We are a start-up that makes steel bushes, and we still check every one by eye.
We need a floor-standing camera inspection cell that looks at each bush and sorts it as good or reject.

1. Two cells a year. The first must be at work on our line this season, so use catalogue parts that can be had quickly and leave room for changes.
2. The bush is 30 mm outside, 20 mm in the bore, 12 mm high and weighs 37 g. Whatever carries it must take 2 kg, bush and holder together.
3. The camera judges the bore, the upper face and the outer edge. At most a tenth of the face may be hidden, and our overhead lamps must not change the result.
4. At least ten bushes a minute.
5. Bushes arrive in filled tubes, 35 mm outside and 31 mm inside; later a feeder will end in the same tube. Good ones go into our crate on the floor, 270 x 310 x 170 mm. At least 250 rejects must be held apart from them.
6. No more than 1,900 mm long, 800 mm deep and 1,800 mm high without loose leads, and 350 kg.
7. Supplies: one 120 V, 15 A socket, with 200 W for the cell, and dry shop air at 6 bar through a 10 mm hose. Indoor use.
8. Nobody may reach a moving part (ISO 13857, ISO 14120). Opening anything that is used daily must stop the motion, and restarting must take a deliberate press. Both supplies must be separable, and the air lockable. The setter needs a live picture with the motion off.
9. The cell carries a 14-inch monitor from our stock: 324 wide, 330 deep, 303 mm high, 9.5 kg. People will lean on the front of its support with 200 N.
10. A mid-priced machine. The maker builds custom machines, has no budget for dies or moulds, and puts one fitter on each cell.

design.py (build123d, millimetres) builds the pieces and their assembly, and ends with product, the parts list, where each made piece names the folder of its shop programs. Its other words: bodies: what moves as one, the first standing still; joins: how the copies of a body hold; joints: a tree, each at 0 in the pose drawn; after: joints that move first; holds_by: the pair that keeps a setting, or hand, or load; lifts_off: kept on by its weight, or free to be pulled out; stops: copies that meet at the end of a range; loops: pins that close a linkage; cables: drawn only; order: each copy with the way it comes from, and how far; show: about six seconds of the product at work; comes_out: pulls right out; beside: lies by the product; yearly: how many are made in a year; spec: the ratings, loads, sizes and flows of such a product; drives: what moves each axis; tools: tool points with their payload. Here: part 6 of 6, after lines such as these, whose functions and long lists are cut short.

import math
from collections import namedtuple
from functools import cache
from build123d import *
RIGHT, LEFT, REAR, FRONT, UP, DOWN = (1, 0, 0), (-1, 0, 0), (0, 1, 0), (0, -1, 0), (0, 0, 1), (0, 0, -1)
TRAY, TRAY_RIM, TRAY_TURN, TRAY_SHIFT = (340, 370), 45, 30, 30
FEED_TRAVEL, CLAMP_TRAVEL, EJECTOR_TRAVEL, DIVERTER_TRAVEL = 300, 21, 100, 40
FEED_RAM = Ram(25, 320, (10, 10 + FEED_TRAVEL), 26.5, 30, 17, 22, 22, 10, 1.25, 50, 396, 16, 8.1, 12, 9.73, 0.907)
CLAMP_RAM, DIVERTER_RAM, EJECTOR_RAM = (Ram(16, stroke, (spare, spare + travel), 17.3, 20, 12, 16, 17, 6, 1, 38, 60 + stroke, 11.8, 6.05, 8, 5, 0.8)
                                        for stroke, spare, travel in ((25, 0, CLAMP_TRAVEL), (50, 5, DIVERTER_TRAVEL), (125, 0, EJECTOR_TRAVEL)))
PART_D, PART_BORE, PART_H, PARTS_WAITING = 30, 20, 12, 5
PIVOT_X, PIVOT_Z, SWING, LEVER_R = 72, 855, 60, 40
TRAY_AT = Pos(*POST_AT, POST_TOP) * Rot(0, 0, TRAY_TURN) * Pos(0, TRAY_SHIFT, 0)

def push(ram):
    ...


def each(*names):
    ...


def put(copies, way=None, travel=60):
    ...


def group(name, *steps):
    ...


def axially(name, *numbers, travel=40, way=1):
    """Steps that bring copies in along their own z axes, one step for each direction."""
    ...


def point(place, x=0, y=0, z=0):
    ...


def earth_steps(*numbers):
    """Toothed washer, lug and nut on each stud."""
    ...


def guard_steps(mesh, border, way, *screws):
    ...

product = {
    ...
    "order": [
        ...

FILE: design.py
        group("door", put("Cabinet door"), put("Hinge socket", REAR), *axially("Weld stud", 3), *earth_steps(8)), put("@door", [[0, 0, 25], [-100, 0, 0]]),
        put("Door spacer", LEFT), put("Door clamp", LEFT), *axially("Door screw"),
        put("Valve plate", UP), *axially("Valve plate screw"), put("Manifold", UP), *axially("Manifold screw"), put("Valve", UP), *axially("Valve screw"),
        *axially("Tube fitting"), *axially("Silencer", travel=15),
        group("regulator", put("Filter regulator"), put(each("Shut-off valve", "Shut-off knob"), LEFT)),
        put("Air bracket", UP), *axially("Air bracket screw"), put("@regulator", FRONT, 30), *axially("Regulator screw"),
        put("Dump valve", UP), *axially("Dump valve screw", travel=60), *axially("Pressure switch"), *axially("Dump silencer"), *axially("Hose fitting", travel=20),

        put("Switch plate", FRONT), *axially("Switch plate screw"), put("Hood switch", FRONT), *axially("Hood switch screw"), put("Safety tee", FRONT), *axially("Tee screw"),
        group("hood", put("Hood wrapper"), put("Hood left side", LEFT), put("Hood right side", RIGHT), put("Hood sill", DOWN), put("Hatch hinge pin", RIGHT),
              *axially("Hood nut"), *axially("Tube bracket nut"), *axially("Key nut"), *axially("Guard switch nut", 1, 2), put("Switch key", DOWN), *axially("Key screw"),
              put("Hatch magnet", RIGHT), *axially("Magnet screw"), put("Guard sensor-1", LEFT), *axially("Guard switch screw", 1, 2)),
        put("@hood", UP, 620), put("Hood cleat", UP), *axially("Cleat screw", travel=20), *axially("Hood screw", travel=20),
        group("hatch", put("Hatch"), put("Hatch hinge socket", REAR), *axially("Actuator standoff", way=-1), put("Guard actuator-1", LEFT), *axially("Guard switch screw", 5, 6),
              put("Handle-2", RIGHT), *axially("Handle screw", 3, 4)), put("@hatch", [[0, 0, 25], [100, 0, 0]]),
        group("stand", put("Post flange"), put("Post", UP), put("Tray plate", UP), put("Monitor tray", UP)), put("@stand", UP, 200), *axially("Post screw"),
        group("left cover", put("Left cover"), put("Cover end-1", LEFT), *axially("Keeper nut"), *axially("Grommet"), put("Top handle", UP), *axially("Handle screw", 5, 6)),
        put("@left cover", [[0, 0, 12], [-4, 0, 0], [0, 0, 100], [0, -700, 0]]),
        group("right cover", put("Right cover"), put("Cover end-2", RIGHT), put("Handle-1", FRONT), *axially("Handle screw", 1, 2)), put("@right cover", [[20, 0, 0], [0, 0, 200]]),
        *axially("Cover screw"), put("Magazine tube", UP, 120), put("Magazine keeper", UP), *axially("Keeper screw"),
        *(put(f"Workpiece-{k + 1}", UP, 200) for k in range(PARTS_WAITING + 1)),
        put("Tube bracket", LEFT), *axially("Tube bracket screw", travel=20),
        put(each("Monitor case", "Monitor screen"), UP, 100),
        *guard_steps("Front mesh-1", "Front border-1", FRONT, *range(1, 9)), *guard_steps("End mesh-1", "End border-1", RIGHT, *range(9, 13)),
        *guard_steps("Rear mesh-1", "Rear border-1", REAR, *range(13, 17)), *guard_steps("Rear mesh-2", "Rear border-2", REAR, *range(17, 21)),
        group("reject box", put("Box frame"), put("Box panel", REAR), put("Box floor", REAR), put("Box side-1", LEFT), put("Box side-2", RIGHT), put("Box lug", UP),
              put("Spout", RIGHT), put("Spout baffle", UP), put("Spout tape", UP, 100), *axially("Guard switch nut", 3, 4), put("Guard actuator-2", REAR), *axially("Guard switch screw", 7, 8)),
        put("@reject box", FRONT, 450),
        put(each("Crate", "Small carton", "Large carton"), FRONT, 500), put(each("Plug body", "Plug contacts"), UP),
    ],
    "show": [
        {"move": {"feed": FEED_TRAVEL}, "seconds": 1},
        {"move": {"clamp": CLAMP_TRAVEL}, "seconds": 0.4},
        {"light": True, "seconds": 0.6},
        {"move": {"clamp": 0, "diverter": SWING}, "seconds": 0.7},
        {"move": {"ejector": EJECTOR_TRAVEL}, "seconds": 0.7},
        {"move": {"ejector": 0}, "seconds": 0.6},
        {"move": {"feed": 0, "diverter": 0}, "seconds": 1},
        {"move": {"reject box": 150}, "seconds": 0.8},
        {"move": {"reject box": 0}, "seconds": 0.8},
    ],
    "beside": each("Crate", "Small carton", "Large carton"),
    "spec": {
        "grams": 300000,
        "volts": 120, "watts": 200,
        "work": [{"drive": "diverter stroke", "by": "fluid", "out": "diverter", "travel": SWING, "newtons": 3000, "rated": push(DIVERTER_RAM)}],
        "loads": [{"joint": "feed", "newtons": push(FEED_RAM)}, {"joint": "ejector", "newtons": push(EJECTOR_RAM)}, {"joint": "diverter", "newton_metres": 4},
                  {"on": "Gate deck-1", "newtons": push(CLAMP_RAM), "way": DOWN}, {"on": "Clamp pad-1", "newtons": push(CLAMP_RAM), "way": UP},
                  {"on": "Monitor tray-1", "newtons": 200, "way": DOWN, "at": point(TRAY_AT, y=-TRAY[1] / 2)},  # a leaning hand
                  *({"on": copy, "newtons": 150, "way": REAR} for copy in each("Filter regulator", "Hood switch"))],  # a push or a tug on a hose
    },
}
